Small machine builders and test labs keep asking us for a little pick-and-place arm they can order from the catalogue and bolt onto a machine table. Please design a four-axis SCARA robot for them: 400 mm reach, 150 mm vertical stroke, 3 kg maximum load, 100 N of downward push at the tool. The usual job is a 1 kg part, 300 mm across and 25 mm up and down at each end, there and back 60 times a minute all shift, landing within 0.02 mm. It has to work from 160 to 400 mm from its own centre, to 120° either side of straight ahead, and the bare tool end must come within 10 mm of the table. Buyers with tight machines want to limit both swings with hardware, not just software.

It bolts down with four M8 on a 120 mm square and may take up 160 x 240 mm of table, sockets included. Keep it under 15 kg so one person can lift it. The tool end is 16 mm h7 with an 11 mm hole through it. Customers need 15 signal wires (D-sub 15 at both ends) and air lines, two of 6 mm and one of 4 mm at 0.59 MPa, from the base to the outer arm. It runs off our existing cabinet: four 200 V servo channels and 24 V, on a round 19-pin and a round 24-pin plug. Dry indoor use, IP20. If the power fails the load must not drop, and after a weekend unplugged it must still know where it is. Wiring gets serviced with the robot bolted down.

We'll build 1,200 a year, and the arm without its cabinet should cost us under €3,200. We're a machining and assembly shop. One fitter builds each robot at a bench with hand tools and a small press, and I won't pay over €40,000 for any single mould or die.

The designer's answer:

**What one pick a second asks of the joints**

1. **Load cases.** I allow 0.35 s for each crossing and 0.3 s for the four vertical strokes.
   - Stretched out, 300 mm is 0.75 rad, so the shoulder accelerates at 4 x 0.75 / 0.35² = 24.5 rad/s². With about 0.9 kg m² (estimate) that is 22 N m, or 18 N m root mean square over the cycle.
   - Pressing with 100 N at 400 mm tips the shoulder with 40 N m.
   - An overrun at 600°/s with 3 kg, about 1.2 kg m², carries ½ x 1.2 x 10.5² = 66 J.

**Reach, folding and height**

2. **Links of 225 and 175 mm.** The elbow folds to ±142°, which brings the tool to 139 mm from the shoulder axis. The shoulder swings ±132°.

3. **Shaft length.** From the tip upward: 28 mm of tool end, a 10 mm collar, 1 mm gap, 4 mm bumper, 118 mm through the housing and both nuts, 8 mm bumper, 151 mm of travel with its gap, and a 10 mm collar. That makes 330 mm. The base is 164 mm high, and at the bottom of the stroke the tip is 0.5 mm above the table.

**Shoulder and elbow without play**

4. **Strain wave reducers, 50:1.** A planetary gearhead is cheaper, but 3 arcminutes of play is 0.35 mm at 400 mm. A 200 W motor gives the shoulder 0.64 x 50 x 0.75 = 24 N m rated. A 100 W motor gives the elbow 12 N m, against about 6 needed (estimate). Each unit's cross roller bearing carries the arm beyond it, so neither joint needs bearings of its own.

5. **Motors on the joint axes.** The shoulder motor hangs inside the column, and its corners pass the 84 mm opening with 2.5 mm to spare, its plug with 0.8 mm. The elbow motor stands on a separate flange. With four screws out, it lifts away with its 43 mm wave generator through a 45 mm bore, and the reducer stays bolted to both arms.

**Lift and roll on one shaft**

6. **A ball screw spline.** A separate screw beside a splined shaft needs a carrier running 150 mm up and down where the motors stand. One hollow shaft with a screw nut above and a spline nut below does both jobs. Turning the spline nut alone also lifts the shaft, so the controller turns the lift motor with it.

7. **Lift by one belt, 34 to 40 teeth.** This gives 0.32 x 40/34 x 2π/0.016 x 0.85 = 126 N, rated as 125, and 1,133 mm/s at 5,000 rpm. A spring-applied brake sits on the motor pulley.

8. **Roll by two belts, 12:1.** A single belt from an 18-tooth pulley needs 216 teeth, 206 mm across, in an arm about 130 mm wide. A third strain wave unit costs more than belts. Stages of 18:60 and 20:72 fit, and give 3.4 N m rated. At the 10 N m peak the second belt pulls 10 / 0.0344 = 291 N.

9. **Belts tensioned from outside their loops.** The middle spindle runs in a cartridge that an M6 screw under the arm draws back. Two M5 screws lock it, also from below. Both motor plates slide in slots and have an eye for a force gauge.

**Fourteen leads past two joints**

10. **An outside conduit.** The motor shafts fill both joint axes. A route through the joints would need hollow reducers with motors beside them on belts. Instead, a 33 mm conduit arches from behind the shoulder to a panel above the elbow axis and swivels at both ends.

11. **Wiring that draws out backward.** Eleven plugs sit on a plate behind the connector plate, and both draw out 100 mm on service loops. Five plug kinds that do not mate with each other keep 200 V off the encoders.

12. **Position memory.** Absolute encoders keep their counts on four lithium cells in a drawer. With all cells out, a 0.33 F capacitor loses 0.4 mA x 360 s / 0.33 F = 0.44 V in six minutes.

**Ending each movement**

13. **Hard stops.** A lug under the inner arm meets urethane sleeves round two M10 screws, with walls 4 mm thick. These cannot crush fully, so the force averages more than 66 J / 4 mm = 16.5 kN. On the 11 x 24 mm lug, 16.5 kN is 63 MPa in shear. Spare threaded holes take further stops, which narrow the working swings to ±110° and ±125° and act at 112° and 129°. Two clamped collars end the lift.

**Making it at 1,200 a year**

- **Base, both arms, lower housing:** A356, gravity die cast, then milled and painted. Cut from solid, the base alone starts as 11.7 kg of aluminium. Bosses for the bottom plate's screws jut into the mouth of its room, so a steel core could not be drawn, and a sand core forms it. The other three draw without cores.
- **Cover:** injection moulded flame-retardant ABS, 2.5 mm thick, with the shaft's hood in one piece. All walls and screw recesses widen along one straight pull, so the mould needs no slides.
- **Panels, stays, drawer, motor plates:** laser-cut mild steel, bent where needed. These need no dies.
- **Top plate and elbow motor flange:** turned 6061. **Deck and cartridge:** milled 6061.
- **Pulleys and pinion spindle:** 7075, turned from toothed bar. The small roll motor pulley is bought in steel.
- **Collars:** turned 303 stainless. **Spacers, shaft washers and pinion flanges:** turned free-cutting steel. **Belt guide rings and brake posts:** turned 7075 and 6061.
- **Arm caps:** laser-cut 5052. **Cartridge clamp:** laser-cut and milled 6061. **Battery board:** etched FR4.
- **Bought:** motors, reducers, ball screw spline, brake, belts, bearings, conduit, sockets, fittings and fasteners.

**Building it at one bench**

1. Build the shoulder drive on its plate, lower it into the column and bolt it down. Add the inner arm.
2. On the outer arm, fit the elbow reducer and motor, then the spline nut and its pulley.
3. Lay the second roll belt in the cartridge, pass the spindle through the loop, and lower the cartridge. Tension it from below. Fit the roll motor and first belt.
4. Build the lift drive on its deck and set it on loosely. Run the shaft up through both nuts so that it centres the deck, then tighten.
5. Fit the lower housing and collars, and join the outer arm to the inner.
6. Add stays, top panel, harness and cover. Wire the connector plate while it stands behind the base, and slide it in. Add the drawer and bottom plate.
7. Calibrate, run in, and test brake and earth.

**Check against the brief**

- Reach 400 mm, stroke 150 mm: met, 225 + 175 mm, and 152 mm between the bumpers.
- 3 kg load: met on lift force. Weight with shaft and collars is 33 N, against 125 N rated.
- 100 N push: met on lift force, 125 N rated. How the joints bear the 40 N m is to be tested.
- 60 cycles a minute all shift: to be worked out further, then tested. The shoulder motor needs 18 of 24 N m, but with the whole second spent on moving. Settling, gripping and the rotor's inertia add to that.
- 0.02 mm: to be tested.
- 160 to 400 mm, ±120°: met, 139 to 400 mm and ±132°.
- Tool end within 10 mm of the table: met, 0.5 mm.
- Hardware limits: missed. The spare holes give working swings of ±110° and ±125°, but the stops lack the buffers that a full-speed overrun needs.
- Bolt pattern, tool end, signal and air lines: met, M8 on 120 mm, 16 h7 with an 11 mm bore, 15 wires, tubes of 6, 6 and 4 mm.
- Existing cabinet: met on plugs, 19 and 24 pins. Whether its channels give the peak currents, 4.8 A for the shoulder and 2.7 A for the others, is to be checked.
- Table space: met, 140 x 213 mm with sockets and fittings.
- Under 15 kg: met, 13.3 kg.
- IP20: met. The cover's sleeve rises to 492 mm as a hood that encloses the shaft's upper end at every height, with 9 mm to spare for an overrun. Its top has only an 11 mm hole for lines through the shaft, too small for the 12 mm test finger. A sleeve that ended at 415 mm with a 35 mm opening would let a finger in: the lowered shaft's top lies 84 mm below that level, where the moving shaft can catch it.
- Load held without power: missed. The brake holds 0.32 x 40/34 x 2π/0.016 = 148 N, but the roll axis has no brake. The 33 N weight puts 0.084 N m on it through the screw, and only friction stops the shaft from turning and sinking. For release, the roll motor needs a spring-applied brake as well, on the lift brake's lead, and cover and top panel must rise to make room for it. Through 12:1 it has to hold only 0.007 N m, but it takes more current. How far cover and panel rise, the new way of the leads and the conduit, and whether the cabinet's 24 V can feed both brakes are to be worked out.
- Position kept unplugged: met, 72 h x 0.4 mA = 29 mAh, from cells of about 2,400 mAh each.
- Wiring serviced in place: met, the plugs draw out 100 mm behind the bolted base.
- One fitter, hand tools, small press: to be tried on the first build.
- €3,200, and €40,000 a tool: not costed. Quotes for parts and tools are needed before release. Belts for the roll, gravity dies, a mould without slides and laser-cut sheet serve them.

Weak spots still open:
- The second roll belt bears 300 N against 291 at peak. The motor's full 10.4 N m would pull 302 N, so its torque must be capped lower or the belt widened.
- With the elbow folded past 125° the shaft can reach the back of the base. Only the controller keeps it out of a 200 mm wide zone there. It needs a hard limit too: elbow stops for ±125° give one, but keep the tool 190 mm out, not 160. One that allows 160 mm is to be worked out.
- The collars hold by friction and may slide about 4 mm in a full-speed overrun. Over a bare table, the lowered tip strikes the table 1 mm before the upper collar meets its bumper. The collars need a positive hold, and the tool end must be shorter, by an amount to be worked out within the 10 mm allowed.
- The shoulder stop's force will exceed 16.5 kN, the elbow's steel stop has no buffer, and the conduit's life is unproven. All three need tests.

Tests alone don't settle the two swing stops. Before the robot is released, both need buffers with more travel, at the cost of a few degrees of swing, or an arm can break through its stop in a full-speed overrun. Their travel and force are to be worked out, and with them the strength of the lugs, screws and bosses. The model doesn't have these buffers yet, and it also still lacks the roll brake, the higher cover and top panel, the hard limit behind the base, the collars' positive hold and the shorter tool end.

design.py (build123d, millimetres) builds the pieces and their assembly, and ends with product, the parts list, where each made piece names the folder of its shop programs. Its other words: bodies: what moves as one, the first standing still; joins: how the copies of a body hold; joints: a tree, each at 0 in the pose drawn; flexible: thin and springy; couples: gears, screws, belts and cables; cables: drawn only; order: each copy with the way it comes from, and how far; show: about six seconds of the product at work; stands: false if it is held, hung or bolted down; mounted: what a wall, door or bench holds; hosted: borne by the machine named in part_of; part_of: the larger machine; in_place: wound, tied or threaded where it sits; carries: the load of its use; yearly: how many are made in a year; spec: the ratings, loads, sizes and flows of such a product; aside: pushed off its place meanwhile; drives: what moves each axis; tools: tool points with their payload; unit: two parts of one bought reducer or screw. Part 1 of 4:

FILE: design.py
"""Four-axis SCARA robot: 400 mm reach, 150 mm stroke, 3 kg payload.


Castings, cover and brackets have their origin on their joint's axis at table height, so that all share the levels (_Z)."""
import functools
import math
from types import SimpleNamespace as Sizes

from build123d import *


def circle(radius, count, start=0.0, at=(0, 0)):
    """Evenly spaced points on a bolt circle."""
    turns = [math.radians(start + 360 * k / count) for k in range(count)]
    return [(at[0] + radius * math.cos(a), at[1] + radius * math.sin(a)) for a in turns]


def both_sides(*points):
    return [(x, side * y) for x, y in points for side in (1, -1)]


def left_right(*points):
    return [(side * x, y) for x, y in points for side in (1, -1)]


def slope(degrees):
    return math.tan(math.radians(degrees))


# ---------------------------------------------------------------- axes
INNER_LINK, OUTER_LINK = 225, 175
STROKE, OVERTRAVEL = 150, 0.5
J1_RANGE, J2_RANGE, J4_RANGE = 132, 142, 360
J1_POSE = -90  # from the base's front
STOP_MARGIN, BUFFER_MARGIN = 4, 2  # the elbow's stop and the shoulder's buffers act this far beyond the working range
J1_NARROW, J2_NARROW = 110, 125  # the ranges with stops in the spare holes

# ---------------------------------------------------------------- shop sizes
PITCH = {3: 0.5, 4: 0.7, 5: 0.8, 6: 1.0, 8: 1.25, 10: 1.5}
CLEAR = {3: 3.4, 4: 4.5, 5: 5.5, 6: 6.6, 8: 9}
SINK, SINK_DROP = {3: 6.8, 5: 11.28, 6: 13.52}, 0.04  # countersinks for ISO 10642, and how far a head lies below the face
DRILL_POINT = 140
STOCK = 1.5  # on cast faces that are machined
CAST_DRAFT, CAST_FILLET = 2, 3
LEAD_IN = 0.5
SHEET, PLATE = 3, 4
DOWEL_D, DOWEL_L, DOWEL_TIGHT, DOWEL_FREE = 4, 10, 3.98, 4.02

# ---------------------------------------------------------------- levels above the table
BASE_Z, J1_Z = 164, 174
INNER_Z, INNER_TOP_Z = 175, 212
PAD_Z, OUTER_Z, FLOOR_Z, RIM_Z = 221, 222, 227, 256
COVER_Z, SLEEVE_Z = 395, 492
TIP_Z = 150

# ---------------------------------------------------------------- bought drives
MOTOR_200 = Sizes(frame=60, corner=38, flange=6, body=68, encoder=24, pilot=50, pilot_h=3, bolts=circle(35, 4, 45), screw=5,
                  shaft=14, shaft_l=30, shoulder=17, shoulder_h=4, key=(5, 14, 14), end_screw=5, rotor=30)
MOTOR_100 = Sizes(frame=40, corner=26.5, flange=4, body=55, encoder=20, pilot=30, pilot_h=2.5, bolts=circle(23, 4, 45), screw=4,
                  shaft=8, shaft_l=25, shoulder=10, shoulder_h=3, key=(2, 10, 14), end_screw=3, rotor=20)
MOTOR_RPM, SHAFT_FLAT = 5000, 0.5
GEAR_20 = Sizes(flange=86, flange_h=7, body=69, body_h=22.5, output=56, height=25, pilot=54, pilot_h=2, wave=50, wave_h=9, cup_h=15.5,
                hub=22, hub_from=-4, hub_to=14.3, bore=24, bolts=circle(39, 8, 22.5), screw=4, tapped=False,
                out_bolts=circle(20, 8, 22.5), out_screw=5, dowel=(20, 0), seal=(56, 1.5), out_seal=(27, 1.5), washer=(20, 2), motor=MOTOR_200)
GEAR_17 = Sizes(flange=68, flange_h=9.5, body=54, body_h=23.5, output=42, height=26, pilot=48, pilot_h=2, wave=43, wave_h=8, cup_h=17,
                hub=14, hub_from=-8, hub_to=5.3, bore=14, bolts=circle(30.5, 8), screw=3, tapped=True,
                out_bolts=circle(15, 6, 30), out_screw=4, dowel=(15, 0), seal=(50, 1.5), out_seal=(17, 1.5), washer=(12, 1.5), motor=MOTOR_100)
GEAR_RATIO, SEAL_CORD, SEAL_DEPTH, SEAL_WIDTH = 50, 1.5, 1.15, 2  # O-rings squeezed 23 %

# ---------------------------------------------------------------- base
COLUMN_R, FLARE_R, FLARE_Z = 49.5, 54.5, (128, 153)
BASE_WALL, BASE_ROOF = 7, 8
BASE_REAR = 134
FOOT_W, FOOT_FRONT, FOOT_H, FOOT_FILLET, FOOT_SWEEP, FOOT_EDGE = 140, 54, 9, 4, 6, 1.5
RELIEF_W, RELIEF_H = 92, 1.5
FOOT_BOLTS = left_right((60, -40), (60, 80))  # 4 x M8 on a 120 mm square
SPOT_D, SPOT_Z = 17, 7
FOOT_DOWELS = left_right((60, 20))  # 6 H7 from below
BOTTOM_Z, BOTTOM_R = 5, 45.5
BOTTOM_SCREWS = left_right((39, 10), (39, 106))
WINDOW_W, WINDOW_Z = 68, (12, 144)
REAR_W, REAR_Z = 94, (44, 153)
REAR_SCREWS, DRAWER_SCREWS = left_right((40, 54), (40, 98), (40, 142)), left_right((40, 34))
BASE_EARTH, EARTH_LUG_DEPTH, EARTH_SEAT_D = (25, 127), 33, 16  # a lug inside, reached through the window
BASE_GLAND = (0, 110)
# The lug under the inner arm meets two M10 cap screws on the base, each with a urethane sleeve round its head.
J1_LUG = Sizes(r=71, width=11, length=24, z=167.5)
J1_STOP = Sizes(screw=10, length=16, thread=18, head=16, buffer=24, buffer_h=9, boss=20)
J1_STOP_R = math.hypot(J1_LUG.r, (J1_LUG.length + J1_STOP.buffer) / 2)
J1_STOP_ANGLE = J1_RANGE + BUFFER_MARGIN + math.degrees(math.acos(J1_LUG.r / J1_STOP_R))
J1_SPARE_ANGLE = J1_STOP_ANGLE - J1_NARROW - BUFFER_MARGIN - 2 * math.degrees(math.asin((J1_STOP.head + J1_STOP.buffer) / 4 / J1_STOP_R))
BASE_STOPS = left_right(*circle(J1_STOP_R, 1, J1_STOP_ANGLE - 90))
STOP_D, STOP_H, STOP_SCREW, STOP_THREAD, J2_STOP_R, J2_STOP_SUNK = 11, 9, 8, 13, 47, 1  # the elbow's stud
TOP_PLATE_D, SPIGOT_D, SPIGOT_H = 110, 84, 6
TOP_PLATE_SCREWS, TOP_PLATE_SEAT = circle(49, 8), 5.5
TOP_PLATE_DOWEL = circle(49, 1, -67.5)
J1_MOTOR_Z = BASE_Z - SPIGOT_H

# ---------------------------------------------------------------- inner arm
SHOULDER_R, ELBOW_R, INNER_DRAFT, INNER_EDGE = 49, 44, 3, 2.5
INNER_WALL, INNER_RIB, INNER_RIB_X = 7.5, 7, (-102, -142)
J1_OUT_Z, J2_OUT_Z = J1_Z + GEAR_20.height, OUTER_Z - GEAR_17.height
J1_WEB_Z, J2_WEB_Z, OUT_PILOT_H = J1_OUT_Z + 5, J2_OUT_Z - 6, 1.5
J1_ROOM, J1_STEP_Z, J2_ROOM, BOLT_ROOM = (88, 72), 187, 57, 52
CAP_D, CAP_T, CAP_SCREW_R = 76, 2.5, 32
J2_RELIEF_D, J2_RELIEF_Z = 70, 211  # keeps the cast top clear of the turning ring

# ---------------------------------------------------------------- belts and pulleys, 3GT
BELT_PITCH, BELT_BACK, CORD_DEPTH = 3, 1.2, 0.38
GROOVE = Sizes(bottom=0.85, flank=1.52, offset=0.61, tip=0.25, play=0.02)  # radii of the 3GT tooth, 1.14 high; the groove has this play a side
Z_BELT = Sizes(length=339, width=9, z=265, small=34, large=40)
U1_BELT = Sizes(length=243, width=9, z=248, small=18, large=60)
U2_BELT = Sizes(length=258, width=15, z=229, small=20, large=72)  # bears 300 N, on seven teeth of the pinion


def pitch_r(teeth):
    return teeth * BELT_PITCH / math.pi / 2


def tip_r(teeth):
    return pitch_r(teeth) - CORD_DEPTH


def centres(belt):
    """The distance between the pulleys that a stock belt asks for."""
    small, large = pitch_r(belt.small), pitch_r(belt.large)
    free = belt.length - math.pi * (small + large)
    return (free + math.sqrt(free ** 2 - 8 * (large - small) ** 2)) / 4


# ---------------------------------------------------------------- outer arm
NOSE_X, NOSE_R, BELLY_X, BELLY_R, FLANK_R = -177, 47, -20, 65, 500
OUTER_DRAFT, OUTER_EDGE = 4, 4
TRAY_INSET, TRAY_FLOOR = 8.5, 4.5
PAD_END, PAD_INSET = -97, 6
QUILL = (-OUTER_LINK, 0)
MOTOR_Y = 24
SPINDLE = (QUILL[0] + centres(U2_BELT), 0)
U_MOTOR = (SPINDLE[0] + math.sqrt(centres(U1_BELT) ** 2 - MOTOR_Y ** 2), -MOTOR_Y)
Z_MOTOR = (QUILL[0] + math.sqrt(centres(Z_BELT) ** 2 - MOTOR_Y ** 2), MOTOR_Y)
U1_ANGLE = math.degrees(math.atan2(U_MOTOR[1], U_MOTOR[0] - SPINDLE[0]))
Z_ANGLE = math.degrees(math.atan2(Z_MOTOR[1], Z_MOTOR[0] - QUILL[0]))
J2_BOSS_R, J2_SEAT_Z, J2_SHELF_Z, J2_SHELF_X, J2_MOTOR_Z = 34, 230, 236, -37, 242
J2_FLANGE = Sizes(d=67, pilot=45, pilot_h=3.5, screws=circle(29.5, 4, 22.5), notch=8, notch_h=3.5)  # its bore in the arm passes the wave generator
LUG_R, LUG_Z = (35.5, 56), 215.5
LUG_ANGLE = 180 - J2_RANGE - STOP_MARGIN - math.degrees(math.asin(STOP_D / 2 / J2_STOP_R))
LEG_X, LEG_Y = (-131, -104), (37.5, 47.5)
LEG_SCREWS = both_sides((-126, 42.5), (-109, 42.5))
U_PLATE_SCREWS, SLIDE = [(-93, -45), (-39, -45), (-39, -12)], 2
STAY_SCREWS = both_sides((-22, 48), (-9, 48))
PIERS = [(-149, -100, 39), (-149, -85, -39), (-28, -3, 42), (-45, -3, -40)]  # from x, to x, inner face at y
COVER_SCREWS = both_sides((-143, 46.5), (27.5, 26.1))
ARM_EARTH = (-30, 31)
HOUSING_SCREWS = both_sides((-178, 29))

# ---------------------------------------------------------------- ball screw spline 1616
SHAFT_D, SHAFT_BORE, SHAFT_L, LEAD = 16, 11, 330, 16  # tool end: 16 h7, bore 11
GROOVE_R, GROOVE_DEPTH, PLAIN_TIP, TIP_FLAT = 1.2, 0.8, 38, (10, 20, 1)
NUT = Sizes(body=42, body_h=14, flange=54, flange_h=4.5, spigot=32.5, tail=31, bolts=circle(24, 6, 30), face_bolts=circle(12.5, 6))
SPLINE_NUT_L, SPLINE_NUT_OUT, SCREW_NUT_L, SCREW_NUT_OUT = 46.4, 15.4, 38, 14  # length; flange seat to pulley face
COLLAR_D, COLLAR_H, COLLAR_SLIT, COLLAR_SCREW_R, COLLAR_SEAT = 30, 10, 1.5, 12, 2.5
COLLAR_Z = (178, TIP_Z + SHAFT_L - COLLAR_H)
BUMPER_D, BUMPER_BORE, BUMPER_H = 28, 17, (4, 8)
HOUSING_R, NECK_R, NECK_Z, TAIL_X, TAIL_R = 33, 21, (190, 203), 35, 14
HOUSING_ROWS = [(32.7, 35, 13.7, 213), (32, 35, 13, 211), (30.3, 29, 13, 209), (27.5, 19, 13, 206.5), (23, 11, 13, 204)]  # radius, tail's centre, tail's radius, level
HOUSING_SEAT_Z, HOUSING_STEP_X, HOUSING_STEP_Z, BUMPER_SEAT_Z = 217.5, 33, 214.5, 193

# ---------------------------------------------------------------- lift and roll drives
DECK_Z, DECK_T, DECK_R = 287, 7, 29.5
Z_PLATE_SCREWS = [(-123, 4), (-123, 26), (-111, 15)]
U_PLATE_Z, PULL_EYE_D, PULL_EYE_X = 260, 5, 27  # a force gauge hooks into each motor plate's eye while its screws are tightened
BRAKE_Z, BRAKE_POST_R, BRAKE_POST_D, BRAKE_SQUARE = 259, 22.5, 6, 12
BRAKE_POSTS = circle(BRAKE_POST_R, 2, Z_ANGLE + 90, Z_MOTOR)
BEARING = Sizes(bore=12, outer=24, width=6, inner=15.8, shoulder=15.5)  # 6901
BEARING_SEAT, JOURNAL, MIDDLE_BORE = BEARING.outer + 0.01, BEARING.bore + 0.01, BEARING.bore - 0.02  # H7, m5, and 0.03 tight
PINION_FLANGE = Sizes(d=22, t=1, boss=0.5, bore=JOURNAL + 0.04)
PINION_Z = (U2_BELT.z - 0.5, U2_BELT.z + U2_BELT.width + 0.5)
BEARING_Z = (PINION_Z[0] - PINION_FLANGE.t - PINION_FLANGE.boss - BEARING.width, PINION_Z[1] + PINION_FLANGE.t + PINION_FLANGE.boss)
SPINDLE_TOP_Z, SPINDLE_KEY, SPINDLE_KEY_Z, SPINDLE_KEYWAY, HUB_KEYWAY = 262, (4, 8), 256.5, 2.5, 1.8
WAVE_SPRING = Sizes(outer=23.6, bore=19, t=0.3, fitted=1, waves=3)
# The cartridge, and what lies round it, are measured from the spindle's axis.
CARTRIDGE = Sizes(boss=28, low=218.5, tower=42, window=1.5, bay=36, bay_z=229.5, back=40, half=29, foot=236, top=BEARING_Z[1] + BEARING.width)
BELT_ASIDE = (7, 0, 1)  # the second roll belt lies this far back in the bay while the lower bearing passes through its loop
CARTRIDGE_SCREWS, RETAINER_SCREWS, RETAINER_WASHER = both_sides((7.5, 24)), both_sides((0, 15)), (9, 3.2, 0.8)
CLAMP_X, CLAMP_HALF, CLAMP_Z = (-19, 16), 32, 216
CARTRIDGE_PAD_X, CARTRIDGE_PAD_HALF = (-7, 44), 33
# The tension screw goes up through the arm's floor into the cartridge. Its head climbs an off-centre countersink, and draws the cartridge back by 1 mm a turn.
TENSION = Sizes(at=(33, 0), screw=6, travel=1)  # travel: to each side
TENSION_RAMP, TENSION_RAMP_D = (TENSION.at[0] + TENSION.travel, 0), SINK[TENSION.screw] + 2 * TENSION.travel
LARGE_FLANGE, FLANGE_T = (36, 26, 0.07), 1  # outside, bore, interference

# ---------------------------------------------------------------- cover and top panel
COVER_INSET, COVER_DRAFT, COVER_WALL, COVER_EDGE = 5.5, 3, 2.5, 4.5
SLOPE_TOP_X, SLOPE_ANGLE = -126, 50.5
SLEEVE_R, SLEEVE_DRAFT, SLEEVE_STEP_Z, SLEEVE_STEP, SLEEVE_HOLE = 19.3, 1.4, 405, 0.5, 11  # the sleeve is the hood over the raised shaft; its hole passes lines, but no finger
FLUTE_R, FLUTE_Z, FLUTE_LIP = 6, 260, (2, 0.8)  # lips outside, inside
FLUTE_SPREAD, FLUTE_LEAN = (2, 1), (2, 1)  # degrees, in the flank and at the back corner
PANEL_SCREWS = both_sides((-104, 28), (-36, 28), (5.5, 28))
PANEL_FRONT, PANEL_HALF, PANEL_R, PANEL_GAP = -115, 34, 24.5, 1
STAY_X, STAY_Y, STAY_FOOT_Y, STAY_LIP_Y, STAY_TOP_X, STAY_WEB = (-27, -4), 35, 53, 23, (-110, 11), 18
STAY_TOP_Z, BEND_R = COVER_Z - COVER_WALL, 3
PANEL_Z = STAY_TOP_Z + SHEET
LAMP_AT, BUTTON_AT, USER_SOCKET_AT = (-43, 0), (-67, 12), (-104, 0)
AIR_6_AT, AIR_4_AT = both_sides((-88, 12)), (-67, -12)
PANEL_EARTH = both_sides((-26, 16))  # clinch studs for outer arm and conduit, on seats masked from the paint
TIE = Sizes(hole=4.8, out=8, bore=5.5, strap=1, width=3.6)  # push-mount ties in the stays
TIES = {"roll motor": (-1, -21, 336, 45), "lift motor": (1, -19, 350, 50), "upper": (1, -20, 318, 0), "lower": (1, -20, 275, 0)}  # side, x, level, lean; the last two hold brake and earth
BUNDLE_TIE_AT = (22, -6, 340)
GLAND_THREAD, GLAND_BORE, GLAND_NUT_D, GLAND_H = 32, 26, 45, 28.5

# ---------------------------------------------------------------- corrugated conduit
CONDUIT_D, CONDUIT_ROOT, RIB_D, RIB_PITCH = 33, 29.6, 3.6, 4.5
CONDUIT_RISE, CONDUIT_FALL = [(9, 88, 275), (19, 45, 360), (14, 10, 436)], [(-39, -4, 537), (-116, -3, 570), (-191, 0, 531), (-219, 0, 470)]
RIM_LEADS = {"J2 encoder": 4.5, "lift encoder": 4.5, "white air": 6, "lift motor": 5, "J2 motor": 5, "roll motor": 5, "black air": 6, "small air": 4, "user": 6.5, "roll encoder": 4.5}
CORE_LEADS = {"button": 2.5, "earth": 2.5, "brake": 3, "lamp": 2.5}  # diameters
LEAD_D, LANE_R = {**RIM_LEADS, **CORE_LEADS}, (9.7, 3.2)
CONDUIT_PIVOT, CONDUIT_HEADING = (0, 0, 478), (-0.4, -0.13, 0.9)


def lanes(leads, radius):
    """Where each lead lies on a circle in the conduit, with even gaps between them."""
    sizes = list(leads.values())
    gap = (2 * math.pi * radius - sum(sizes)) / len(sizes)
    return {name: circle(radius, 1, math.degrees((sum(sizes[:k]) + d / 2 + k * gap) / radius))[0] for k, (name, d) in enumerate(leads.items())}


LANES = {**lanes(RIM_LEADS, LANE_R[0]), **lanes(CORE_LEADS, LANE_R[1])}

# ---------------------------------------------------------------- rear plate (x, height), harness plugs and battery drawer
POWER_AT, SIGNAL_AT = left_right((17, 85))
SOCKET_D, SOCKET_SCREWS = 22, circle(16.25, 4, 45)
REAR_USER_AT, REAR_AIR_6_AT, REAR_AIR_4_AT = (0, 112), left_right((22, 57)), (0, 57)
EARTH_STUDS, EARTH_STUD_L = [(22, 133), (0, 133), (-22, 133)], 12  # for supply, base and conduit
DSUB_SCREWS, DSUB_POST_HOLE, DSUB_CUTOUT, DSUB_POCKET, DSUB_WALL = left_right((16.65, 0)), 3.2, (27, 10), (42, 13), 1.5  # D-sub 15, IEC 60807-3, behind a wall of 1.5
# All plugs sit in a plate that stands on posts behind the connector plate. Both draw out of the base together, and the plugs are then mated in the open.
PLUG_PLATE = Sizes(w=64, z=(64, 111), t=1.5, gap=40, posts=[*left_right((27.5, 106)), (0, 69)], travel=100)
# Each kind of circuit has a housing and a pitch of its own, which mates with no other: (width, height), and the seat of each lead.
PLUG_KINDS = {"Power plug": ((10, 10), {"J1 motor": (8, 77), "J2 motor": (23.5, 77), "lift motor": (8, 93), "roll motor": (23.5, 93)}),
              "Signal plug": ((10, 7), {"J1 encoder": (-8, 77), "J2 encoder": (-23.5, 77), "lift encoder": (-8, 93), "roll encoder": (-23.5, 93)}),
              "Brake plug": ((9, 6), {"brake": (17, 105)}), "Lamp plug": ((5.5, 4), {"lamp": (-5, 105)}), "Button plug": ((8, 4), {"button": (-17, 105)})}
PLUGS = {name: at for _, seats in PLUG_KINDS.values() for name, at in seats.items()}
LINE_PLUG = Sizes(back=10, front=14, ear=0.7, barb=0.6, play=0.1)  # from the plate's face; the ears stand their own thickness off the housing
DRAWER_TRAVEL = 110
DRAWER_W, DRAWER_FRONT, DRAWER_Z, DRAWER_EARS_Z = 64, 34, 16, (26, REAR_Z[0] - 0.5)
SHELF_Z = DRAWER_Z + SHEET
BOARD_AT, BOARD_SIZE, BOARD_T, BOARD_GAP = (0, 51), (64, 32), 1.6, 8
BOARD_SCREWS, BOARD_PLUG_X = left_right((28, 12), (28, -12)), 19
HOLDER_AT, HOLDER_SIZE, CELL_D, CELL_L, CELL_PITCH, CELL_BAY = (0, 100), (64, 58, 15), 14.3, 50.3, 15.2, 14.6
HOLDER_SCREWS = left_right((7.6, 0))


# ================================================================ features
def lathe_shape(profile):
    return Solid.revolve(Face(Wire.make_polygon([(r, 0, z) for r, z in profile])), 360, Axis.Z)


def turned(profile, points=((0, 0),), mode=Mode.ADD, on=Plane.XY):
    """A profile of (radius, height) revolved about each point."""
    with Locations(*[on.location * Pos(x, y) for x, y in points]):
        add(lathe_shape(profile), mode=mode)


def boss(points, d, z0, z1, on=Plane.XY):
    turned([(0, z0), (d / 2, z0), (d / 2, z1), (0, z1)], points, on=on)


def holes(points, d, z0, z1, on=Plane.XY):
    turned([(0, z0), (d / 2, z0), (d / 2, z1), (0, z1)], points, Mode.SUBTRACT, on)


def seat(point, d, mouth, floor, lead=LEAD_IN):
    """A bore with a lead-in chamfer at its mouth."""
    way = math.copysign(lead, floor - mouth)
    turned([(0, mouth), (d / 2 + lead, mouth), (d / 2, mouth + way), (d / 2, floor), (0, floor)], [point], Mode.SUBTRACT)


def motor_seat(motor, mouth, floor):
    """The bore for the pilot of a motor or its flange, with a step at its mouth for the O-ring."""
    step = mouth + math.copysign(SEAL_DEPTH, floor - mouth)
    holes(ORIGIN, motor.pilot + 2 * SEAL_WIDTH, mouth, step)
    seat((0, 0), motor.pilot, step, floor, 0.3)


def blind(points, d, core, mouth, end, extra, on=Plane.XY):
    """A hole of d from mouth to end; the drill goes further by extra and leaves its point."""
    way = math.copysign(1, end - mouth)
    floor = end + way * extra
    turned([(0, mouth), (d / 2, mouth), (d / 2, end), (core / 2, end), (core / 2, floor), (0, floor + way * core / 2 / slope(DRILL_POINT / 2))],
           points, Mode.SUBTRACT, on)


def tapped(points, size, mouth, end, on=Plane.XY):
    blind(points, size, size - PITCH[size], mouth, end, 3 * PITCH[size], on)


def countersunk(points, size, mouth, end):
    neck = mouth + math.copysign((SINK[size] - CLEAR[size]) / 2, end - mouth)
    turned([(0, end), (CLEAR[size] / 2, end), (CLEAR[size] / 2, neck), (SINK[size] / 2, mouth), (0, mouth)], points, Mode.SUBTRACT)


def reamed(points, d, mouth, end):
    blind(points, d, d - 0.2, mouth, end, 1)


def block(x, y, z, mode=Mode.ADD):
    add(Solid.make_box(x[1] - x[0], y[1] - y[0], z[1] - z[0], Plane((x[0], y[0], z[0]))), mode=mode)


def slots(points, travel, width, z0, z1, turn=0):
    with BuildSketch(level(z0), mode=Mode.PRIVATE) as plan:
        with Locations(*points):
            SlotCenterToCenter(travel, width, rotation=turn)
    extrude(plan.sketch, amount=z1 - z0, mode=Mode.SUBTRACT)


def pad_plan(x, half, corner, z=0.0, shift=0.0):
    """A rounded rectangle from x[0] to x[1], moved along x by shift."""
    with BuildSketch(level(z), mode=Mode.PRIVATE) as plan:
        with Locations((sum(x) / 2 + shift, 0)):
            RectangleRounded(x[1] - x[0], 2 * half, corner)
    return plan.sketch


def level(z):
    return Plane.XY.offset(z)


def at_level(edges, z):
    return edges.filter_by(lambda e: abs(e.bounding_box().min.Z - z) < 1e-3 and abs(e.bounding_box().max.Z - z) < 1e-3)


def roots(part, z):
    """The edges at which lugs and pads stand on the largest flat face at that level."""
    face = at_level(part.faces(), z).sort_by(SortBy.AREA)[-1]
    return [edge for root in face.inner_wires() for edge in root.edges()]


def corners(plan):
    """The vertices of a plan at which its outline kinks."""
    ends = [(e @ t, e % t) for e in plan.edges() for t in (0, 1)]
    ways = lambda v: [way for at, way in ends if (at - Vector(v)).length < 1e-5]
    return plan.vertices().filter_by(lambda v: abs(ways(v)[0].dot(ways(v)[1])) < 0.99)


def cone(point, d, z0, z1, mode=Mode.SUBTRACT):
    """A cast pocket or boss of d at z0 that narrows toward z1, with a rounded end."""
    with BuildPart(mode=Mode.PRIVATE) as plug:
        turned([(0, z0), (d / 2, z0), (d / 2 - abs(z1 - z0) * slope(CAST_DRAFT), z1), (0, z1)], [point])
        fillet(at_level(plug.edges(), z1), 2)
    add(plug.part, mode=mode)


def drafted(plan, z0, z1, angle, mode=Mode.ADD):
    """A plan, drawn on z = 0, raised from z0 to z1 with walls that lean in."""
    for face in plan.faces():
        with BuildPart(mode=Mode.PRIVATE) as prism:
            extrude(face.moved(Pos(0, 0, z0)), amount=abs(z1 - z0), dir=(0, 0, z1 - z0))
            draft(prism.faces().filter_by(lambda f: abs(f.normal_at().Z) < 0.5), Plane((0, 0, z0), z_dir=(0, 0, z1 - z0)), angle)
        add(prism.part, mode=mode)


def two_circles(x0, r0, x1, r1, z=0.0):
    """Two circles on the x axis (x0 < x1) and the tangents that join them."""
    c = (r0 - r1) / (x1 - x0)
    s = math.sqrt(1 - c * c)
    with BuildSketch(level(z), mode=Mode.PRIVATE) as outline:
        with BuildLine():
            left = ThreePointArc((x0 + r0 * c, r0 * s), (x0 - r0, 0), (x0 + r0 * c, -r0 * s))
            right = ThreePointArc((x1 + r1 * c, -r1 * s), (x1 + r1, 0), (x1 + r1 * c, r1 * s))
            Line(left @ 1, right @ 0)
            Line(right @ 1, left @ 0)
        make_face()
    return outline.sketch


def egg(inset):
    """The outer arm's plan: nose and belly joined by two shallow arcs."""
    a, b, span = FLANK_R - NOSE_R, FLANK_R - BELLY_R, BELLY_X - NOSE_X
    along = (a * a - b * b + span * span) / (2 * span)
    centre = Vector(NOSE_X + along, -math.sqrt(a * a - along * along))
    front, rear = (centre + (Vector(x, 0) - centre).normalized() * (FLANK_R - inset) for x in (NOSE_X, BELLY_X))
    with BuildSketch(mode=Mode.PRIVATE) as outline:
        with BuildLine():
            ThreePointArc(front, (NOSE_X - NOSE_R + inset, 0), (front.X, -front.Y))
            RadiusArc((front.X, -front.Y), (rear.X, -rear.Y), inset - FLANK_R)
            ThreePointArc((rear.X, -rear.Y), (BELLY_X + BELLY_R - inset, 0), rear)
            RadiusArc(rear, front, inset - FLANK_R)
        make_face()
    return outline.sketch


def d_plan(radius, rear, corner=0.0, z=0.0):
    """The base's plan: round in front, square behind."""
    with BuildSketch(level(z), mode=Mode.PRIVATE) as outline:
        with BuildLine():
            ThreePointArc((-radius, 0), (0, -radius), (radius, 0))
            Polyline((radius, 0), (radius, rear), (-radius, rear), (-radius, 0))
        make_face()
        if corner:
            fillet(outline.vertices().group_by(Axis.Y)[-1], corner)
    return outline.sketch


ORIGIN = [(0, 0)]
REAR = Plane((0, BASE_REAR, 0), (-1, 0, 0), (0, 1, 0))  # the base's back face, seen from behind


# ================================================================ base
@functools.cache
def base_skin():
    """The outside as cast, parted on x = 0."""
    half, rear, rise = FOOT_W / 2, BASE_REAR + STOCK, slope(1) * FOOT_W / 2
    with BuildPart() as skin:
        with BuildSketch(Plane.XZ.offset(FOOT_FRONT + 10)):
            Polygon((0, -10), (half, -10), (half, FOOT_H), (0, FOOT_H + rise), align=None)
        extrude(amount=-(FOOT_FRONT + rear + 30))
        extrude(d_plan(COLUMN_R, rear + 20), amount=BASE_Z + 10)
        split(bisect_by=Plane.YZ)
        fillet(skin.edges().filter_by(lambda e: FOOT_H < e.center().Z < FOOT_H + rise and 1 < e.center().X < COLUMN_R + 1
                                      and -COLUMN_R < e.center().Y < rear), FOOT_FILLET)
        with BuildSketch(Plane.XZ):
            with BuildLine():
                flare = Spline((COLUMN_R - 0.1, FLARE_Z[0]), (FLARE_R, FLARE_Z[1]), tangents=((0.08, 1), (0, 1)))
                Polyline(flare @ 1, (FLARE_R, BASE_Z + 10), (0, BASE_Z + 10), (0, FLARE_Z[0]), flare @ 0)
            make_face()
        revolve(axis=Axis.Z)
        # every face that runs along the pull leans 1 degree
        for x, lean in ((0, rise), (half + 1, 0)):
            with BuildSketch(Plane.YZ.offset(x)):
                low, high = -STOCK + 0.5 - lean, BASE_Z + STOCK - 0.5 + lean
                Polygon((rise - FOOT_FRONT - 0.5 - lean, low), (rear - 0.5 + lean, low), (rear - 0.5 + lean, high), (rise - FOOT_FRONT - 0.5 - lean, high), align=None)
        loft(ruled=True, mode=Mode.INTERSECT)
        with BuildSketch(level(-FOOT_H)):  # the foot's front sweeps back along each pad
            Polygon((RELIEF_W / 2, -FOOT_FRONT), (half, -FOOT_FRONT), (half, FOOT_SWEEP - FOOT_FRONT), align=None)
        extrude(amount=3 * FOOT_H, mode=Mode.SUBTRACT)
        fillet(skin.edges().filter_by(lambda e: e.center().X > half - 0.1 and e.center().Y < 1 + FOOT_SWEEP - FOOT_FRONT and e.length < 2 * FOOT_H), FOOT_FILLET)
        tread = skin.faces().filter_by(lambda f: f.normal_at().Z > 0.99).sort_by(Axis.Z)[0]
        fillet(tread.edges().filter_by(lambda e: e.center().X > half - 0.1 or (e.center().X > 1 and e.center().Y < FOOT_SWEEP + FOOT_FILLET - FOOT_FRONT)), FOOT_EDGE)
        mirror(about=Plane.YZ)
    return skin.part


@functools.cache
def base_core(prints=5):
    """The sand core: the room inside, with its prints through foot, roof and back."""
    inside, ceiling = COLUMN_R - BASE_WALL, BASE_Z - BASE_ROOF
    with BuildPart() as core:
        extrude(d_plan(inside, BASE_REAR - BASE_ROOF, CAST_FILLET + 1, -prints), amount=ceiling + prints)
        fillet(at_level(core.edges(), ceiling), CAST_FILLET)
        for points, d, z0, z1 in ((BOTTOM_SCREWS, 12, -prints, 14), (BASE_STOPS, J1_STOP.boss, ceiling - J1_STOP.thread, ceiling)):
            with BuildSketch(level(z0)):
                with Locations(*[(math.copysign(abs(x) + 6, x), y) for x, y in points]):
                    SlotCenterToCenter(12, d)
            extrude(amount=z1 - z0, mode=Mode.SUBTRACT)
        fillet(core.edges(Select.NEW), 1.5)  # round the bosses of the stops
        boss(ORIGIN, SPIGOT_D - 2 * STOCK - 1, ceiling - 5, BASE_Z + prints)
        with BuildSketch(REAR.offset(-BASE_ROOF - 2)):
            with Locations((0, sum(WINDOW_Z) / 2)):
                RectangleRounded(WINDOW_W, WINDOW_Z[1] - WINDOW_Z[0], 6)
        extrude(amount=BASE_ROOF + 2 + prints)
        with BuildSketch(REAR.offset(1 - EARTH_LUG_DEPTH)):
            with Locations((BASE_EARTH[0] + 10, BASE_EARTH[1])):
                SlotCenterToCenter(20, 12)
        extrude(amount=-13, mode=Mode.SUBTRACT)
    return core.part


def make_base():
    with BuildPart() as base:
        add(base_skin())
        add(base_core(), mode=Mode.SUBTRACT)
        block((-FOOT_W, FOOT_W), (-FOOT_W, BASE_REAR), (0, BASE_Z), Mode.INTERSECT)
        # underside: two pads, and the seat of the bottom plate
        block((-RELIEF_W / 2, RELIEF_W / 2), (-FOOT_W, BASE_REAR), (0, RELIEF_H), Mode.SUBTRACT)
        extrude(d_plan(BOTTOM_R, BASE_REAR - 5, 7), amount=BOTTOM_Z, mode=Mode.SUBTRACT)
        tapped(BOTTOM_SCREWS, 3, BOTTOM_Z, BOTTOM_Z + 7)
        holes(FOOT_BOLTS, CLEAR[8], 0, SPOT_Z)
        holes(FOOT_BOLTS, SPOT_D, SPOT_Z, 2 * FOOT_H)
        reamed(FOOT_DOWELS, 6, 0, 5)
        # top: seat of the J1 drive, stops and conduit gland
        seat((0, 0), SPIGOT_D, BASE_Z, BASE_Z - BASE_ROOF - 3)
        tapped(TOP_PLATE_SCREWS, 4, BASE_Z, BASE_Z - 10)
        reamed(TOP_PLATE_DOWEL, DOWEL_TIGHT, BASE_Z, BASE_Z - 6)
        tapped(BASE_STOPS, J1_STOP.screw, BASE_Z, BASE_Z - J1_STOP.thread)
        holes([BASE_GLAND], GLAND_THREAD, BASE_Z - BASE_ROOF - 1, BASE_Z)
        tapped(REAR_SCREWS + DRAWER_SCREWS, 4, 0, -10, REAR)
        holes([BASE_EARTH], EARTH_SEAT_D, -EARTH_LUG_DEPTH, 2 - EARTH_LUG_DEPTH, REAR)
        tapped([BASE_EARTH], 4, -EARTH_LUG_DEPTH, -EARTH_LUG_DEPTH - 7.5, REAR)
    return base.part


def make_top_plate():
    """The bright disc that closes the column: J1 motor below, reducer above."""
    rim, spigot, motor = TOP_PLATE_D / 2, SPIGOT_D / 2 - 0.015, MOTOR_200
    with BuildPart() as plate:
        turned([(0, J1_MOTOR_Z), (spigot - LEAD_IN, J1_MOTOR_Z), (spigot, J1_MOTOR_Z + LEAD_IN), (spigot, BASE_Z), (rim - LEAD_IN, BASE_Z),
                (rim, BASE_Z + LEAD_IN), (rim, J1_Z - LEAD_IN), (rim - LEAD_IN, J1_Z), (0, J1_Z)])
        motor_seat(motor, J1_MOTOR_Z, J1_MOTOR_Z + motor.pilot_h + 0.5)
        seat((0, 0), GEAR_20.pilot, J1_Z, J1_Z - GEAR_20.pilot_h - 0.5)
        holes(ORIGIN, GEAR_20.hub + 3, J1_MOTOR_Z, J1_Z)
        tapped(motor.bolts, motor.screw, J1_MOTOR_Z, J1_MOTOR_Z + 11)
        tapped(GEAR_20.bolts, GEAR_20.screw, J1_Z, J1_Z - 10)
        holes(TOP_PLATE_SCREWS, CLEAR[4], BASE_Z, J1_Z)
        holes(TOP_PLATE_SCREWS, 8, BASE_Z + TOP_PLATE_SEAT, J1_Z)
        reamed(TOP_PLATE_DOWEL, DOWEL_FREE, BASE_Z, BASE_Z + 5)
    return plate.part


def make_bottom_plate():
    with BuildPart() as plate:
        extrude(d_plan(BOTTOM_R - 0.5, BASE_REAR - 5.5, 7), amount=SHEET)
        holes(BOTTOM_SCREWS, CLEAR[3], 0, SHEET)
    return plate.part


def around(centre, points):
    return [(centre[0] + x, centre[1] + y) for x, y in points]


REAR_TAPPED = [*around(POWER_AT, SOCKET_SCREWS), *around(SIGNAL_AT, SOCKET_SCREWS), *PLUG_PLATE.posts]
DRAWER_TAPPED = [*around(HOLDER_AT, HOLDER_SCREWS), *around(BOARD_AT, BOARD_SCREWS)]


def dsub_seat(at, turn=0):
    """Cut-out and post holes of a D-sub, in a recess that thins the plate so that a plug goes fully home."""
    place = Pos(*at) * Rot(Z=turn)
    with BuildSketch(place, mode=Mode.PRIVATE) as openings:
        RectangleRounded(*DSUB_CUTOUT, 2)
        with Locations(*DSUB_SCREWS):
            Circle(DSUB_POST_HOLE / 2)
    extrude(openings.sketch, amount=SHEET, mode=Mode.SUBTRACT)
    with BuildSketch(place * Pos(0, 0, DSUB_WALL), mode=Mode.PRIVATE) as recess:
        RectangleRounded(*DSUB_POCKET, 4)
    extrude(recess.sketch, amount=SHEET, mode=Mode.SUBTRACT)


def make_connector_plate():
    with BuildPart() as plate:
        with BuildSketch():
            with Locations((0, sum(REAR_Z) / 2)):
                RectangleRounded(REAR_W, REAR_Z[1] - REAR_Z[0], 4)
        extrude(amount=SHEET)
        dsub_seat(REAR_USER_AT)
        holes(REAR_SCREWS, CLEAR[4], 0, SHEET)
        holes([POWER_AT, SIGNAL_AT], SOCKET_D + 0.5, 0, SHEET)
        holes(REAR_AIR_6_AT, 12.3, 0, SHEET)
        holes([REAR_AIR_4_AT], 10.3, 0, SHEET)
        holes(REAR_TAPPED, 3, 0, SHEET)
        holes(EARTH_STUDS, 4, 0, SHEET)
    return plate.part


def make_plug_plate():
    """The fixed half of each plug snaps into its opening."""
    with BuildPart() as plate:
        with BuildSketch():
            with Locations((0, sum(PLUG_PLATE.z) / 2)):
                RectangleRounded(PLUG_PLATE.w, PLUG_PLATE.z[1] - PLUG_PLATE.z[0], 4)
            for (width, height), seats in PLUG_KINDS.values():
                with Locations(*seats.values()):
                    Rectangle(width + 4 * LINE_PLUG.ear + 2 * LINE_PLUG.play, height + 2 * LINE_PLUG.play, mode=Mode.SUBTRACT)
        extrude(amount=PLUG_PLATE.t)
        holes(PLUG_PLATE.posts, CLEAR[3], 0, PLUG_PLATE.t)
    return plate.part


def drawer_outline(bottom, ears):
    """The drawer's face as (x, height): as wide as the shelf up to its ears."""
    half = [(DRAWER_W / 2, bottom), (DRAWER_W / 2, ears[0]), (REAR_W / 2, ears[0]), (REAR_W / 2, ears[1])]
    return [*half, *[(-x, z) for x, z in half[::-1]]]


def make_battery_drawer():
    """Two screws free it. It draws out under the connector plate on the loop of its leads, and the cells are changed one by one with all leads left plugged."""
    with BuildPart() as drawer:
        with BuildSketch(Plane.YZ) as section:
            outer, inner = (BASE_REAR + SHEET, DRAWER_Z), (BASE_REAR, SHELF_Z)
            Polygon((DRAWER_FRONT, DRAWER_Z), outer, (outer[0], REAR_Z[0]), (inner[0], REAR_Z[0]), inner, (DRAWER_FRONT, SHELF_Z), align=None)
            for corner, radius in ((inner, BEND_R), (outer, BEND_R + SHEET)):
                fillet(section.vertices().sort_by_distance(corner)[0], radius)
        extrude(amount=REAR_W / 2, both=True)
        with BuildSketch(Plane.XZ) as face:
            Polygon(*drawer_outline(DRAWER_Z, DRAWER_EARS_Z), align=None)
            fillet(face.vertices().filter_by(lambda v: abs(v.X) > DRAWER_W / 2 + 1), 4)
        extrude(amount=-BASE_REAR - SHEET, mode=Mode.INTERSECT)
        holes(DRAWER_SCREWS, CLEAR[4], 0, SHEET, REAR)
        holes(DRAWER_TAPPED, 3, DRAWER_Z, SHELF_Z)
    return drawer.part


def make_battery_board():
    with BuildPart() as board:
        with BuildSketch():
            RectangleRounded(*BOARD_SIZE, 2)
        extrude(amount=BOARD_T)
        holes(BOARD_SCREWS, 3.2, 0, BOARD_T)
    return board.part


# ================================================================ inner arm
ELBOW = (-INNER_LINK, 0)
J1_LUG_X, J2_STOP = (-J1_LUG.r - J1_LUG.width / 2, -J1_LUG.r + J1_LUG.width / 2), (J2_STOP_R - INNER_LINK, 0)
J1_SPARES, J2_SPARES = both_sides(*circle(J1_STOP_R, 1, 180 - J1_SPARE_ANGLE)), both_sides(*circle(J2_STOP_R, 1, J2_RANGE - J2_NARROW, ELBOW))
J1_CAP_SCREWS, J2_CAP_SCREWS = circle(CAP_SCREW_R, 4, 45), circle(CAP_SCREW_R, 4, 45, ELBOW)


@functools.cache
def inner_arm_casting():
    """A ribbed channel, open below, with a cup for each reducer; parted along its lower edge."""
    low, grown = INNER_Z - STOCK, STOCK * slope(INNER_DRAFT)
    with BuildPart() as pockets:
        with BuildSketch(mode=Mode.PRIVATE) as plan:
            add(two_circles(-INNER_LINK, ELBOW_R - INNER_WALL, 0, SHOULDER_R - INNER_WALL))
            Circle(J1_ROOM[0] / 2 + 4, mode=Mode.SUBTRACT)
            with Locations(ELBOW):
                Circle(ELBOW_R - 2, mode=Mode.SUBTRACT)
            with Locations(*[(x, 0) for x in INNER_RIB_X]):
                Rectangle(INNER_RIB - 1, 2 * SHOULDER_R, mode=Mode.SUBTRACT)
            with Locations((-J1_LUG.r, 0)):  # a rib behind the lug, with the bosses of the spare stops
                Rectangle(J1_LUG.width + 7, 2 * SHOULDER_R, mode=Mode.SUBTRACT)
            for x, y in J1_SPARES:
                with Locations((x, y + math.copysign(10, y))):
                    SlotCenterToCenter(20, J1_STOP.boss, rotation=90, mode=Mode.SUBTRACT)
            add(pad_plan((ELBOW[0], J2_STOP[0] + STOP_SCREW), J2_SPARES[0][1] + STOP_SCREW, STOP_SCREW), mode=Mode.SUBTRACT)
            fillet(corners(plan), 4.2)
        drafted(plan.sketch, low, INNER_TOP_Z - INNER_RIB, 1.5)
        fillet(at_level(pockets.edges(), INNER_TOP_Z - INNER_RIB), CAST_FILLET)
    with BuildPart() as arm:
        drafted(two_circles(-INNER_LINK, ELBOW_R + grown, 0, SHOULDER_R + grown), low, INNER_TOP_Z, INNER_DRAFT)
        fillet(at_level(arm.edges(), INNER_TOP_Z), INNER_EDGE)
        drafted(pad_plan((J1_LUG_X[0] - STOCK, J1_LUG_X[1] + STOCK), J1_LUG.length / 2 + STOCK, 2 + STOCK), low, J1_LUG.z - STOCK, CAST_DRAFT)
        fillet(roots(arm, low), 1.5)
        add(pockets.part, mode=Mode.SUBTRACT)
        cone((0, 0), J1_ROOM[0] - 2 * STOCK, low, J1_STEP_Z - STOCK)
        cone((0, 0), J1_ROOM[1] - 2 * STOCK, low, J1_OUT_Z - OUT_PILOT_H - STOCK)
        cone((0, 0), BOLT_ROOM - 2 * STOCK, INNER_TOP_Z, J1_WEB_Z + STOCK)
        cone(ELBOW, J2_ROOM - 2 * STOCK, INNER_TOP_Z, J2_OUT_Z + OUT_PILOT_H + STOCK)
        cone(ELBOW, BOLT_ROOM - 2 * STOCK, low, J2_WEB_Z - STOCK)
    return arm.part


def make_inner_arm():
    with BuildPart() as arm:
        add(inner_arm_casting())
        split(bisect_by=level(INNER_Z))
        # shoulder
        seat((0, 0), J1_ROOM[0], INNER_Z, J1_STEP_Z)
        holes(ORIGIN, J1_ROOM[1], J1_STEP_Z, J1_OUT_Z - OUT_PILOT_H)
        seat((0, 0), GEAR_20.output, J1_OUT_Z - OUT_PILOT_H, J1_OUT_Z)
        holes(ORIGIN, BOLT_ROOM, J1_WEB_Z, INNER_TOP_Z)
        holes(ORIGIN, CAP_D, INNER_TOP_Z - CAP_T, INNER_TOP_Z)
        holes(GEAR_20.out_bolts, CLEAR[GEAR_20.out_screw], J1_OUT_Z, J1_WEB_Z)
        holes([GEAR_20.dowel], DOWEL_TIGHT, J1_OUT_Z, J1_WEB_Z)
        tapped(J1_CAP_SCREWS, 3, INNER_TOP_Z - CAP_T, INNER_TOP_Z - CAP_T - 7)
        extrude(pad_plan(J1_LUG_X, J1_LUG.length / 2, 2, INNER_Z), amount=J1_LUG.z - INNER_Z)
        fillet(at_level(arm.edges(Select.LAST), INNER_Z), 1)
        tapped(J1_SPARES, J1_STOP.screw, INNER_Z, INNER_Z + J1_STOP.thread)
        # elbow
        holes([ELBOW], J2_RELIEF_D, J2_RELIEF_Z, INNER_TOP_Z)
        seat(ELBOW, J2_ROOM, J2_RELIEF_Z, J2_OUT_Z + OUT_PILOT_H)
        seat(ELBOW, GEAR_17.output, J2_OUT_Z + OUT_PILOT_H, J2_OUT_Z)
        holes([ELBOW], BOLT_ROOM, INNER_Z, J2_WEB_Z)
        holes([ELBOW], CAP_D, INNER_Z, INNER_Z + CAP_T)
        holes(around(ELBOW, GEAR_17.out_bolts), CLEAR[GEAR_17.out_screw], J2_WEB_Z, J2_OUT_Z)
        holes(around(ELBOW, [GEAR_17.dowel]), DOWEL_TIGHT, J2_WEB_Z, J2_OUT_Z)
        tapped(J2_CAP_SCREWS, 3, INNER_Z + CAP_T, INNER_Z + CAP_T + 7)
        holes([J2_STOP, *J2_SPARES], STOP_D + 1, INNER_TOP_Z - J2_STOP_SUNK, INNER_TOP_Z)
        tapped([J2_STOP, *J2_SPARES], STOP_SCREW, INNER_TOP_Z - J2_STOP_SUNK, INNER_TOP_Z - J2_STOP_SUNK - STOP_THREAD - 2)
    return arm.part


def make_arm_cap():
    with BuildPart() as cap:
        boss(ORIGIN, CAP_D - 0.6, 0, CAP_T)
        countersunk(J1_CAP_SCREWS, 3, CAP_T, 0)
    return cap.part


# ================================================================ outer arm
def tray_plan():
    """The room in the outer arm, less the piers that carry deck, motor plate, stays and cover."""
    with BuildSketch(mode=Mode.PRIVATE) as plan:
        add(egg(TRAY_INSET))
        for x0, x1, y in PIERS:
            with Locations(((x0 + x1) / 2, y + math.copysign(20, y))):
                Rectangle(x1 - x0, 40, mode=Mode.SUBTRACT)
        with Locations(*COVER_SCREWS[2:]):
            Circle(4.2, mode=Mode.SUBTRACT)
        fillet(corners(plan), CAST_FILLET)
    return plan.sketch

def lug_plan():
    """The sector under the outer arm that meets the elbow's stop."""
    with BuildSketch(mode=Mode.PRIVATE) as plan:
        Circle(LUG_R[1])
        Circle(LUG_R[0], mode=Mode.SUBTRACT)
        Polygon((0, 0), *circle(2 * LUG_R[1], 1, 180 - LUG_ANGLE), *circle(2 * LUG_R[1], 1, 180 + LUG_ANGLE), align=None, mode=Mode.INTERSECT)
        fillet(plan.vertices(), 2.5)
    return plan.sketch


@functools.cache
def outer_arm_casting():
    """An open tray, parted along its lower edge."""
    top, floor = RIM_Z + STOCK, OUTER_Z + TRAY_FLOOR
    with BuildPart() as room:
        drafted(tray_plan(), top, floor, 1.5)
        with BuildSketch(Plane.XZ) as shelf:  # the elbow motor stands on it
            Polygon((J2_SHELF_X - 1, floor - 1), (BELLY_R, floor - 1), (BELLY_R, J2_SHELF_Z + STOCK), (J2_SHELF_X, J2_SHELF_Z + STOCK), align=None)
            fillet(shelf.vertices().group_by(Axis.Y)[-1].sort_by(Axis.X)[0], 2)
        extrude(amount=BELLY_R, both=True, mode=Mode.SUBTRACT)
        fillet(at_level(room.edges(), floor), 2)
        cone(U_PLATE_SCREWS[2], 12, floor - 1, top + 3)
        cone(QUILL, NUT.flange + 8, floor - 1, FLOOR_Z + STOCK + 0.5)
        drafted(pad_plan((CARTRIDGE_PAD_X[0] + 1, CARTRIDGE_PAD_X[1] - 0.5), CARTRIDGE_PAD_HALF - 1, 8, shift=SPINDLE[0]), floor - 1, FLOOR_Z + STOCK, 5, Mode.SUBTRACT)
    with BuildPart() as arm:
        drafted(egg(0), OUTER_Z, top, OUTER_DRAFT)
        fillet(at_level(arm.edges(), top), OUTER_EDGE)
        add(room.part, mode=Mode.SUBTRACT)
        with BuildSketch(mode=Mode.PRIVATE) as pad:
            add(egg(PAD_INSET))
            split(bisect_by=Plane.YZ.offset(PAD_END), keep=Keep.BOTTOM)
            fillet(pad.vertices().group_by(Axis.X)[-1], 6)
        drafted(pad.sketch, OUTER_Z, PAD_Z - STOCK, 5)
        drafted(lug_plan(), OUTER_Z, LUG_Z, CAST_DRAFT)
        fillet(roots(arm, OUTER_Z), 1.5)
        turned([(0, OUTER_Z), (J2_BOSS_R - 1, OUTER_Z), (J2_BOSS_R - 1.2, OUTER_Z - STOCK), (0, OUTER_Z - STOCK)])
    return arm.part


def make_outer_arm():
    with BuildPart() as arm:
        add(outer_arm_casting())
        split(bisect_by=level(RIM_Z), keep=Keep.BOTTOM)
        block((NOSE_X - NOSE_R, PAD_END + 5), (-BELLY_R, BELLY_R), (LUG_Z, PAD_Z), Mode.SUBTRACT)
        # elbow drive
        holes(ORIGIN, 2 * J2_BOSS_R, LUG_Z, OUTER_Z)
        holes(ORIGIN, 2 * J2_BOSS_R, J2_SEAT_Z, RIM_Z)
        seat((0, 0), GEAR_17.pilot, OUTER_Z, OUTER_Z + GEAR_17.pilot_h + 0.5)
        motor_seat(J2_FLANGE, J2_SEAT_Z, OUTER_Z)
        holes(GEAR_17.bolts, CLEAR[GEAR_17.screw], OUTER_Z, J2_SEAT_Z)
        holes(J2_FLANGE.screws, 3, OUTER_Z, J2_SEAT_Z)
        holes([ARM_EARTH], EARTH_SEAT_D, J2_SHELF_Z, RIM_Z)
        tapped([ARM_EARTH], 4, J2_SHELF_Z, J2_SHELF_Z - 7.5)
        # spline nut and lower housing
        holes([QUILL], NUT.flange + 10, FLOOR_Z, RIM_Z)
        seat(QUILL, NUT.body, FLOOR_Z, PAD_Z)
        holes(around(QUILL, NUT.bolts), 3, PAD_Z, FLOOR_Z)
        holes(HOUSING_SCREWS, 4, PAD_Z, FLOOR_Z)
        # the cartridge's slide, and the ramp of its tension screw
        extrude(pad_plan(CARTRIDGE_PAD_X, CARTRIDGE_PAD_HALF, 8, FLOOR_Z, SPINDLE[0]), amount=RIM_Z - FLOOR_Z, mode=Mode.SUBTRACT)
        slots([SPINDLE], 2 * SLIDE, CARTRIDGE.boss + 0.2, PAD_Z, FLOOR_Z)
        slots(around(SPINDLE, CARTRIDGE_SCREWS), 2 * SLIDE, CLEAR[5], PAD_Z, FLOOR_Z)
        slots(around(SPINDLE, [TENSION.at]), 2 * TENSION.travel, CLEAR[TENSION.screw], OUTER_Z, FLOOR_Z)
        turned([(0, OUTER_Z), (TENSION_RAMP_D / 2, OUTER_Z), (0, OUTER_Z + TENSION_RAMP_D / 2)], around(SPINDLE, [TENSION_RAMP]), Mode.SUBTRACT)
        # piers
        tapped(LEG_SCREWS + U_PLATE_SCREWS + STAY_SCREWS + COVER_SCREWS, 4, RIM_Z, RIM_Z - 10)
    return arm.part


def j2_flange_profile():
    rim, spigot, low = J2_FLANGE.d / 2, J2_FLANGE.pilot / 2 - 0.015, J2_SEAT_Z - J2_FLANGE.pilot_h
    return [(spigot - LEAD_IN, low), (spigot, low + LEAD_IN), (spigot, J2_SEAT_Z), (rim, J2_SEAT_Z), (rim, J2_MOTOR_Z - LEAD_IN), (rim - LEAD_IN, J2_MOTOR_Z)]


def make_j2_motor_flange():
    """Four screws free it: the motor lifts out on it with the wave generator, and the reducer stays bolted to both arms."""
    profile, motor = j2_flange_profile(), MOTOR_100
    with BuildPart() as flange:
        turned([(0, profile[0][1]), *profile, (0, J2_MOTOR_Z)])
        motor_seat(motor, J2_MOTOR_Z, J2_MOTOR_Z - motor.pilot_h - 0.5)
        holes(ORIGIN, GEAR_17.hub + 3, profile[0][1], J2_MOTOR_Z)
        tapped(motor.bolts, motor.screw, J2_MOTOR_Z, J2_MOTOR_Z - 7.5)
        holes(J2_FLANGE.screws, CLEAR[3], J2_SEAT_Z, J2_MOTOR_Z)
        for x, y in GEAR_17.bolts:  # notches over the heads of the reducer's screws
            slots([(1.1 * x, 1.1 * y)], 0.2 * math.hypot(x, y), J2_FLANGE.notch, J2_SEAT_Z, J2_SEAT_Z + J2_FLANGE.notch_h, math.degrees(math.atan2(y, x)))
    return flange.part


@functools.cache
def lower_housing_casting():
    """About the shaft's axis; parted along its upper edge."""
    top = PAD_Z + STOCK
    with BuildPart() as housing:
        loft([two_circles(0, *row) for row in ((HOUSING_R, TAIL_X, TAIL_R, top), *HOUSING_ROWS)], ruled=True)
        turned([(0, NECK_Z[0]), (NECK_R - 0.2, NECK_Z[0]), (NECK_R + 0.2, NECK_Z[1] - 2), (NECK_R + 0.8, NECK_Z[1]), (NECK_R + 3.5, NECK_Z[1] + 2), (0, NECK_Z[1] + 2)])
        fillet(at_level(housing.edges(), NECK_Z[0]), 1)
        cone((0, 0), NUT.tail + 2 - 2 * STOCK, top, BUMPER_SEAT_Z + 2.5 + STOCK)
    return housing.part


def make_lower_housing():
    screws = around((OUTER_LINK, 0), HOUSING_SCREWS)
    with BuildPart() as housing:
        add(lower_housing_casting())
        split(bisect_by=level(PAD_Z), keep=Keep.BOTTOM)
        block((HOUSING_STEP_X, 2 * HOUSING_R), (-HOUSING_R, HOUSING_R), (HOUSING_STEP_Z, PAD_Z), Mode.SUBTRACT)
        seat((0, 0), NUT.body + 0.1, PAD_Z, FLOOR_Z - NUT.body_h - 0.5)
        holes(ORIGIN, NUT.tail + 2, BUMPER_SEAT_Z + 2.5, PAD_Z)
        holes(ORIGIN, SHAFT_D + 2, NECK_Z[0], PAD_Z)
        holes(ORIGIN, BUMPER_D + 0.2, NECK_Z[0], BUMPER_SEAT_Z)
        holes(screws, CLEAR[4], HOUSING_SEAT_Z, PAD_Z)
        holes(screws, 10, NECK_Z[0], HOUSING_SEAT_Z)
    return housing.part


# ================================================================ cover
def flute_plan(screw, radius, lean, z):
    """A screw's recess: a channel in the flank, a notch at the back corner."""
    x, y, far = screw[0], abs(screw[1]) - lean, 40
    with BuildSketch(level(z), mode=Mode.PRIVATE) as plan:
        with Locations((x if x < 0 else x - radius + far / 2, math.copysign(y - radius + far / 2, screw[1]))):
            if x < 0:
                SlotOverall(far, 2 * radius, rotation=90)
            else:
                RectangleRounded(far, far, radius)
    return plan.sketch


@functools.cache
def cover_body(wall):
    """The cover's outside (wall 0), or the room in it."""
    low, top = RIM_Z, COVER_Z - wall
    front = Plane((SLOPE_TOP_X, 0, COVER_Z), z_dir=(-slope(SLOPE_ANGLE), 0, 1)).offset(-wall)
    sleeve = lambda z: SLEEVE_R - wall + (SLEEVE_Z - z) * slope(SLEEVE_DRAFT)
    step = SLEEVE_STEP * (not wall)
    with BuildPart() as body:
        drafted(egg(COVER_INSET + wall), low, top, COVER_DRAFT)
        split(bisect_by=front, keep=Keep.BOTTOM)
        fillet(body.edges().filter_by(lambda e: abs(e.center().X - SLOPE_TOP_X) < 3 and abs(e.center().Y) < 1), 14 - wall)
        crown = body.faces().filter_by(lambda f: f.normal_at().Z > 0.3)
        fillet([e for e in crown.edges() if sum(any(e.is_same(o) for o in f.edges()) for f in crown) == 1], COVER_EDGE - wall)
        turned([(0, FLUTE_Z), (sleeve(FLUTE_Z) + step, FLUTE_Z), (sleeve(SLEEVE_STEP_Z) + step, SLEEVE_STEP_Z), *[(sleeve(SLEEVE_STEP_Z), SLEEVE_STEP_Z)] * (not wall),
                (sleeve(SLEEVE_Z - wall), SLEEVE_Z - wall), (0, SLEEVE_Z - wall)], [QUILL])
        fillet(body.edges(Select.NEW), 2 + wall)
        fillet(at_level(body.edges(), SLEEVE_Z - wall), 1 if wall else 2)
        start = low if wall else FLUTE_Z
        for screw in COVER_SCREWS:
            spread, lean = FLUTE_SPREAD[screw[0] > 0], FLUTE_LEAN[screw[0] > 0]
            loft([flute_plan(screw, FLUTE_R + wall + (z - FLUTE_Z) * slope(spread), (z - FLUTE_Z) * slope(lean), z) for z in (start, COVER_Z + 1)],
                 ruled=True, mode=Mode.SUBTRACT)
            fillet(body.edges(Select.NEW).filter_by(lambda e: e.center().Z > start + 0.1), FLUTE_LIP[bool(wall)])
    return body.part


def panel_plan(gap=0.0):
    """The top panel's outline, or with a gap the cover's opening round it."""
    with BuildSketch(mode=Mode.PRIVATE) as plan:
        with Locations(((PANEL_FRONT + STAY_TOP_X[1]) / 2, 0)):
            RectangleRounded(STAY_TOP_X[1] - PANEL_FRONT + 2 * gap, 2 * (PANEL_HALF + gap), 5 + gap)
        Circle(PANEL_R + gap)
        fillet(corners(plan), 3 - gap)
    return plan.sketch


def make_cover():
    """Four screws hold it. It lifts off past the top panel and the shaft's collar, and up the conduit, with all leads left plugged."""
    with BuildPart() as cover:
        add(cover_body(0))
        add(cover_body(COVER_WALL), mode=Mode.SUBTRACT)
        holes([QUILL], SLEEVE_HOLE, SLEEVE_Z - COVER_WALL, SLEEVE_Z)
        with BuildSketch(level(STAY_TOP_Z)):
            add(panel_plan(PANEL_GAP))
        extrude(amount=COVER_WALL, mode=Mode.SUBTRACT)
        holes(COVER_SCREWS, CLEAR[4], RIM_Z, FLUTE_Z)
    return cover.part
